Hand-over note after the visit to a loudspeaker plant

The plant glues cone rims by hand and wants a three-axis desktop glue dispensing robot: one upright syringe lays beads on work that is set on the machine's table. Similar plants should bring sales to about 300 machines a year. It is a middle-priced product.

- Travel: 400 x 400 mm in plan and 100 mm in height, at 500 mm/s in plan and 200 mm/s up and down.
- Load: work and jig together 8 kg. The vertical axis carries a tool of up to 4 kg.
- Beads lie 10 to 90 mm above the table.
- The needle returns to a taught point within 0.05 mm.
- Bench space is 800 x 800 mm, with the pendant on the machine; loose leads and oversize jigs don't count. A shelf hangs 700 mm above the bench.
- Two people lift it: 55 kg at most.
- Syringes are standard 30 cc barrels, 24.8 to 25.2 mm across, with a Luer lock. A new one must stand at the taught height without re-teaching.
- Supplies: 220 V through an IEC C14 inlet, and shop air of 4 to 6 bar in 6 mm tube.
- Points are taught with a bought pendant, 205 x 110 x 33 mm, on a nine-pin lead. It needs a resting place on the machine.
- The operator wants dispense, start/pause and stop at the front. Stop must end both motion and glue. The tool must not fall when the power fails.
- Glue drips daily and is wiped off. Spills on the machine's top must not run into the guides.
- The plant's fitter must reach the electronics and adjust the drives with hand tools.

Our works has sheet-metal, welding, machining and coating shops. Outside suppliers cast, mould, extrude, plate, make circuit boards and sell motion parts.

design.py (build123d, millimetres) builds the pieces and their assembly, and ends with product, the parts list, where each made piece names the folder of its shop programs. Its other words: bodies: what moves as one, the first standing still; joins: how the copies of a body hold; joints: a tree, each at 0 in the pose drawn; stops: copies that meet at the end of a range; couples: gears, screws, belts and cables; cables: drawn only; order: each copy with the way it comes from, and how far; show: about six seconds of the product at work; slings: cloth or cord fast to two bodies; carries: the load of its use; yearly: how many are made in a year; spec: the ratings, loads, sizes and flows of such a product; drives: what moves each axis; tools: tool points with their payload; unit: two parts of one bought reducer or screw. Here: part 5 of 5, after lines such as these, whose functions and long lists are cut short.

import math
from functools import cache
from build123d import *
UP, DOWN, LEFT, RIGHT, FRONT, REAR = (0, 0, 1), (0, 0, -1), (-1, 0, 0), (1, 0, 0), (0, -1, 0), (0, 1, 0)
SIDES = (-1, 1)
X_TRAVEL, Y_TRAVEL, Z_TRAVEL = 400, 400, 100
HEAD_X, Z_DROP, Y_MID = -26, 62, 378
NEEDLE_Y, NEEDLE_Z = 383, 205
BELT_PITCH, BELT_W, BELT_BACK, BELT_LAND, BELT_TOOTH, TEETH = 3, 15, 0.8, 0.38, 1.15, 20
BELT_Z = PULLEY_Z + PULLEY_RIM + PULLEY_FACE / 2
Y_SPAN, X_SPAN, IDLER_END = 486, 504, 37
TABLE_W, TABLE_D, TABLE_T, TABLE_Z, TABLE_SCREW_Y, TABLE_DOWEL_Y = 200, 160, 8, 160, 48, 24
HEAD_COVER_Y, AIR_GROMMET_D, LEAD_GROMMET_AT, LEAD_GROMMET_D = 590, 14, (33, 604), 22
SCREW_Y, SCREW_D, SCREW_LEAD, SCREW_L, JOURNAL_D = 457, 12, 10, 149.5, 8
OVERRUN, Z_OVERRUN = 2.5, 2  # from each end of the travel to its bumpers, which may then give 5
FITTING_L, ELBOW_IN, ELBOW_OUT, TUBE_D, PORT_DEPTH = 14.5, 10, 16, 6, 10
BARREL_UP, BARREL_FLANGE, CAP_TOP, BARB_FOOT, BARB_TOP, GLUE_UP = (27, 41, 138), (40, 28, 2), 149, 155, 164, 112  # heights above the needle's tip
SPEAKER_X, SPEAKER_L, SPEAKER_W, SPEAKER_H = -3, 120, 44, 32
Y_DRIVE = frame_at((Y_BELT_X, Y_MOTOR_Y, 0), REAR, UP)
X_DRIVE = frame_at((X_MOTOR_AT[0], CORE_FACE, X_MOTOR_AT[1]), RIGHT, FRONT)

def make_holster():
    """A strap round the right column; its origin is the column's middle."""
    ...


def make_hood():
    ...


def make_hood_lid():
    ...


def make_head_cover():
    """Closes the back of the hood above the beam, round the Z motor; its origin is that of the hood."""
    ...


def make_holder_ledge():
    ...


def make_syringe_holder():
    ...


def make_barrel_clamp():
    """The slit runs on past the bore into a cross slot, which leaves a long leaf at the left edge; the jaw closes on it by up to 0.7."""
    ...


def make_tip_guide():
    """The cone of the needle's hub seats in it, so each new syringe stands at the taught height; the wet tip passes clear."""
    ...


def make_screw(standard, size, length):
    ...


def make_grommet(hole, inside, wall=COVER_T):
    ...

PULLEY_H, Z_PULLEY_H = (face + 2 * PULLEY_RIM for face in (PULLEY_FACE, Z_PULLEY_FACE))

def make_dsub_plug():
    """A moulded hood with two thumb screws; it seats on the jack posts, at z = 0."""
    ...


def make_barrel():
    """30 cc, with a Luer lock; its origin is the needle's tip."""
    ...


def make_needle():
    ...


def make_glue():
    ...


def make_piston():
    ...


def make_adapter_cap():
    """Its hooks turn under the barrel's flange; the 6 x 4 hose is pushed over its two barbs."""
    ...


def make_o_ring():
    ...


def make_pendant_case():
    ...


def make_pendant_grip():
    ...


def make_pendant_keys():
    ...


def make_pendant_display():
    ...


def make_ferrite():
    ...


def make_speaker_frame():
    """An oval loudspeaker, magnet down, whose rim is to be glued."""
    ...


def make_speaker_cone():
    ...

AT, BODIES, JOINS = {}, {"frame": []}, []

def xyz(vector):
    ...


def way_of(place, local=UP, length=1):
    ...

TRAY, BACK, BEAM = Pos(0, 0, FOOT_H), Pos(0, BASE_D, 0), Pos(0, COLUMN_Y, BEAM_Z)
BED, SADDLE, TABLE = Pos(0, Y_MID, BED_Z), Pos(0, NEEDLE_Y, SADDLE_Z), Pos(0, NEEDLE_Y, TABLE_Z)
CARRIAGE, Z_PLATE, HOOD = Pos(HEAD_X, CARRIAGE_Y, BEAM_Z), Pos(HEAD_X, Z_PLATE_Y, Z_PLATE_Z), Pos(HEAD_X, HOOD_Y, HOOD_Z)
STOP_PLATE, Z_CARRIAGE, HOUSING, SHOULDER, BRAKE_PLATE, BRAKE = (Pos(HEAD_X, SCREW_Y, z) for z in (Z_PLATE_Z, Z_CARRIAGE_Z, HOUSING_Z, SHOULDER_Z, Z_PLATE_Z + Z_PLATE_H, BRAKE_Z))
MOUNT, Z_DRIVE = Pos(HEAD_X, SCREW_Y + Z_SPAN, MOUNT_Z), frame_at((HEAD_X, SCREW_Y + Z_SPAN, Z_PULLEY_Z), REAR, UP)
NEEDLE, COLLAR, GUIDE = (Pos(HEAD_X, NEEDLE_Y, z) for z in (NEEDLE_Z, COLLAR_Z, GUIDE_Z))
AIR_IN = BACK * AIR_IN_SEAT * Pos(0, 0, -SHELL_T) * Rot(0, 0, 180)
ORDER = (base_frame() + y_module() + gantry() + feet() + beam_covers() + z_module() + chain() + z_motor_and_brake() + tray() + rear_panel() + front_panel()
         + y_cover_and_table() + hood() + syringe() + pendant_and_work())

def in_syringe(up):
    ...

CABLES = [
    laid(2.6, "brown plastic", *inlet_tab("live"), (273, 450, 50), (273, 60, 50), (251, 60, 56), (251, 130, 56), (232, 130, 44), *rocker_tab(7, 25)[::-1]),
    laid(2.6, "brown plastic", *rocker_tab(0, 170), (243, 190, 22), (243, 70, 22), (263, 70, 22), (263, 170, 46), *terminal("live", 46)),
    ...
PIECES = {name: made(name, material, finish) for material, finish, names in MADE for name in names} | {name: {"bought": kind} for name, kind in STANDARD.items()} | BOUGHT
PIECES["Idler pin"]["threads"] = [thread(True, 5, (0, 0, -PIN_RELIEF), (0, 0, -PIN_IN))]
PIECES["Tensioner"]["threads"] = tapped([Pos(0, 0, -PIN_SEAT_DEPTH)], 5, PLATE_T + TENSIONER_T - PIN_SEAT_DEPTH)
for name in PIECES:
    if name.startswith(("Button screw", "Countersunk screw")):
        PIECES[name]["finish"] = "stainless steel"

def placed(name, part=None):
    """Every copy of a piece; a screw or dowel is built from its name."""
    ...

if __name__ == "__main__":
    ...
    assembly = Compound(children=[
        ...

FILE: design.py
        *placed("Hood", make_hood()),  # Hood
        *placed("Hood lid", make_hood_lid()),  # Hood lid
        *placed("Head cover", make_head_cover()),  # Head cover
        *placed("Head grommet", make_grommet(AIR_GROMMET_D, 10)),  # Head grommet
        *placed("Lead grommet", make_grommet(LEAD_GROMMET_D, 18)),  # Lead grommet
        *placed("Low screw M3x8", make_screw("low", 3, 8)),  # Low screw M3x8
        *placed("Holder ledge", make_holder_ledge()),  # Holder ledge
        *placed("Syringe holder", make_syringe_holder()),  # Syringe holder
        *placed("Barrel clamp", make_barrel_clamp()),  # Barrel clamp
        *placed("Tip guide", make_tip_guide()),  # Tip guide
        *placed("Syringe barrel", make_barrel()),  # Syringe barrel
        *placed("Needle", make_needle()),  # Needle
        *placed("Glue", make_glue()),  # Glue
        *placed("Syringe piston", make_piston()),  # Syringe piston
        *placed("Adapter cap", make_adapter_cap()),  # Adapter cap
        *placed("Adapter seal", make_o_ring()),  # Adapter seal
        *placed("Holster", make_holster()),  # Holster
        *placed("Pendant case", make_pendant_case()),  # Pendant case
        *placed("Pendant grip", make_pendant_grip()),  # Pendant grip
        *placed("Pendant keys", make_pendant_keys()),  # Pendant keys
        *placed("Pendant display", make_pendant_display()),  # Pendant display
        *placed("D plug", make_dsub_plug()),  # D plug
        *placed("Ferrite", make_ferrite()),  # Ferrite
        *placed("Loudspeaker frame", make_speaker_frame()),  # Loudspeaker frame
        *placed("Loudspeaker cone", make_speaker_cone()),  # Loudspeaker cone
        *placed("Button screw M3x30"),  # Button screw M3x30
        *placed("Button screw M3x6"),  # Button screw M3x6
        *placed("Button screw M3x8"),  # Button screw M3x8
        *placed("Button screw M4x10"),  # Button screw M4x10
        *placed("Button screw M4x20"),  # Button screw M4x20
        *placed("Button screw M4x35"),  # Button screw M4x35
        *placed("Button screw M4x6"),  # Button screw M4x6
        *placed("Button screw M4x8"),  # Button screw M4x8
        *placed("Button screw M6x12"),  # Button screw M6x12
        *placed("Cap screw M3x12"),  # Cap screw M3x12
        *placed("Cap screw M3x25"),  # Cap screw M3x25
        *placed("Cap screw M3x8"),  # Cap screw M3x8
        *placed("Cap screw M4x12"),  # Cap screw M4x12
        *placed("Cap screw M4x16"),  # Cap screw M4x16
        *placed("Cap screw M4x20"),  # Cap screw M4x20
        *placed("Cap screw M4x25"),  # Cap screw M4x25
        *placed("Cap screw M4x30"),  # Cap screw M4x30
        *placed("Cap screw M4x8"),  # Cap screw M4x8
        *placed("Cap screw M5x12"),  # Cap screw M5x12
        *placed("Cap screw M5x16"),  # Cap screw M5x16
        *placed("Cap screw M5x20"),  # Cap screw M5x20
        *placed("Cap screw M5x25"),  # Cap screw M5x25
        *placed("Cap screw M6x12"),  # Cap screw M6x12
        *placed("Cap screw M6x16"),  # Cap screw M6x16
        *placed("Cap screw M8x20"),  # Cap screw M8x20
        *placed("Countersunk screw M3x12"),  # Countersunk screw M3x12
        *placed("Countersunk screw M3x8"),  # Countersunk screw M3x8
        *placed("Countersunk screw M4x16"),  # Countersunk screw M4x16
        *placed("Countersunk screw M4x35"),  # Countersunk screw M4x35
        *placed("Dowel 4x10"),  # Dowel 4x10
        *placed("Dowel 4x12"),  # Dowel 4x12
        *placed("Dowel 5x16"),  # Dowel 5x16
        *placed("Dowel 5x25"),  # Dowel 5x25
        *placed("Jack screw"),  # Jack screw
        *placed("Pinch screw"),  # Pinch screw
        *placed("Set screw M4x4"),  # Set screw M4x4
    ])


X_LIMITS = [s * (X_TRAVEL / 2 + OVERRUN) - HEAD_X for s in SIDES]
Y_LIMITS = [s * (Y_TRAVEL / 2 + OVERRUN) + Y_MID - NEEDLE_Y for s in SIDES]
Z_LIMITS = [Z_DROP - Z_TRAVEL - Z_OVERRUN, Z_DROP + Z_OVERRUN]
HOME_X, HOME_Y = -X_TRAVEL / 2 - HEAD_X, Y_MID - Y_TRAVEL / 2 - NEEDLE_Y
BELT_AXES = (("X", BEAM * X_DRIVE, X_SPAN, 2), ("Y", BED * Y_DRIVE, Y_SPAN, 1))
BEAD_Z = TABLE_Z + SPEAKER_H + 1 - NEEDLE_Z
BEAD = [{"move": {"X": round(SPEAKER_X - HEAD_X + (SPEAKER_L / 2 - 3) * math.cos(math.radians(a)), 1), "Y": round((SPEAKER_W / 2 - 4) * math.sin(math.radians(a)), 1)}, "seconds": 0.2, "steady": True} for a in range(30, 361, 30)]

product = {
    "name": "Three-axis desktop glue dispensing robot",
    "yearly": 300,
    "pieces": PIECES,
    "bodies": BODIES,
    "joins": JOINS,
    "joints": [
        {"name": "Y", "type": "slide", "on": "frame", "moves": "table", "at": xyz(SADDLE.position), "axis": REAR, "range": Y_LIMITS},
        {"name": "X", "type": "slide", "on": "frame", "moves": "head", "at": xyz(CARRIAGE.position), "axis": RIGHT, "range": X_LIMITS},
        {"name": "Z", "type": "slide", "on": "head", "moves": "slide", "at": xyz(Z_CARRIAGE.position), "axis": UP, "range": Z_LIMITS},
        {"name": "Z screw", "type": "hinge", "on": "head", "moves": "Z screw", "at": xyz(SHOULDER.position), "axis": UP},
        {"name": "Z rotor", "type": "hinge", "on": "head", "moves": "Z rotor", "at": xyz((Z_DRIVE * Pos(0, 0, Z_PULLEY_H / 2)).position), "axis": UP},
        *[{"name": f"{axis} {wheel}", "type": "hinge", "on": "frame", "moves": f"{axis} {wheel}", "at": xyz((drive * Pos(x, 0, BELT_Z)).position), "axis": way_of(drive)}
          for axis, drive, span, _ in BELT_AXES for wheel, x in (("rotor", 0), ("idler", -span))],
    ],
    "stops": [{"joint": joint, "at": at, "between": [piece, f"Bumper-{k}"]} for joint, limits, piece, ends in
              (("X", X_LIMITS, "X carriage-1", (1, 3)), ("Z", Z_LIMITS, "Z carriage-1", (5, 7)), ("Y", Y_LIMITS, "Saddle-1", (9, 11)))
              for at, k in zip(limits, ends)],
    "couples": [
        {"follows": "Z screw", "drive": "Z", "ratio": -360 / SCREW_LEAD, "between": ["Ball screw-1", "Ball nut-1"], "unit": True},
        {"follows": "Z rotor", "drive": "Z screw", "between": ["Z motor pulley-1", "Z screw pulley-1"], "belt": "Z belt-1"},
        *[{"follows": f"{axis} rotor", "drive": axis, "ratio": -360 / (TEETH * BELT_PITCH), "between": [f"Pulley-{k}", f"Belt anchor-{k}"], "belt": f"{axis} belt-1"} for axis, _, _, k in BELT_AXES],
        *[{"follows": f"{axis} idler", "drive": f"{axis} rotor", "between": [f"Idler-{k}", f"Pulley-{k}"], "belt": f"{axis} belt-1"} for axis, _, _, k in BELT_AXES],
    ],
    "slings": [["Cable chain-1", "frame", "head"]],  # it rolls between its brackets and never comes taut
    # Mains, 220 V 2 A: inlet with a T4A fuse, rocker in the live core, supply.
    # Earth: from the inlet to a stud of its own on the shell; from three more shell studs to the front panel, the rear panel and the tray; from the tray to the supply. One eye to a stud; studs are masked for coating.
    # 24 V 14.6 A, from the supply to the board's 10 A fuse. Behind its 16 A relay: the X, Y and Z drivers (2.8 A each). The relay closes once 33 ohms have charged them, and the controller reads their rail.
    # 24 V behind a second fuse of 1.1 A: fan, button lamps, home sensors, I/O, the relay's coil with its timer and the 5 V converter; through the latching stop button, the valve (0.17 A) and the Z brake (0.29 A).
    # The line behind the stop button also gates the Z driver's enable, so that its motor doesn't push against the closed brake. The controller reads that line and brakes X and Y; the timer opens the relay 0.2 s after that line falls, whatever the controller does.
    # 5 V 1 A, from the converter: pendant, the drivers' inputs, and the 3.3 V regulator of the controller.
    # Each motor has a four-core lead from its driver, and each driver a power lead and a step, direction and enable lead from the board.
    # Brake, home sensors, buttons, pedal, I/O and pendant each have a lead to their own header; the brake and the X and Z sensors also unplug where they stand. The drives have no encoders.
    # Each kind of lead has a plug of its own series or pin count; plugs that are alike have the same pin-out.
    # The brake's springs close it without current: 0.5 N m, against 0.08 from the slide with its 4 kg.
    # Air: rear fitting, regulator, valve, left column, beam, chain, head fitting, syringe.
    "cables": CABLES,
    "order": ORDER,
    "drives": [{"joint": axis, "by": [f"Belt motor stator-{k}", f"Belt motor rotor-{k}"], "rated": 60, "peak": 120, "speed": 500} for axis, _, _, k in BELT_AXES]
    + [{"joint": "Z", "by": ["Z motor stator-1", "Z motor rotor-1"], "rated": 100, "peak": 300, "speed": 200, "brake": True}],
    "tools": [{"on": "Needle-1", "at": xyz(NEEDLE.position), "payload_kg": 4}, {"on": "Table-1", "at": xyz(TABLE.position), "payload_kg": 8}],
    "carries": [{"on": ["Table-1"], "newtons": 80}],
    "show": [
        {"move": {"X": HOME_X, "Y": HOME_Y, "Z": Z_DROP}, "seconds": 1},
        {"move": {"X": BEAD[-1]["move"]["X"], "Y": 0}, "seconds": 1}, {"move": {"Z": BEAD_Z}, "seconds": 0.5}, *BEAD, {"move": {"Z": Z_DROP}, "seconds": 0.5},
        {"move": {"X": X_TRAVEL / 2 - HEAD_X, "Y": HOME_Y}, "seconds": 0.8}, {"move": {"X": 0, "Y": 0, "Z": 0}, "seconds": 0.8},
    ],
    "spec": {
        "grams": 47500, "volts": 220, "watts": 350,
        "flows": [{"of": "air", "bar": 6, "in": xyz((AIR_IN * Pos(0, 0, FITTING_L - 2)).position), "out": in_syringe(GLUE_UP + 15), "bore": 3.5},
                  {"of": "glue", "bar": 6, "in": in_syringe(BARREL_UP[0] + 6), "out": in_syringe(1), "bore": 1}],
    },
}
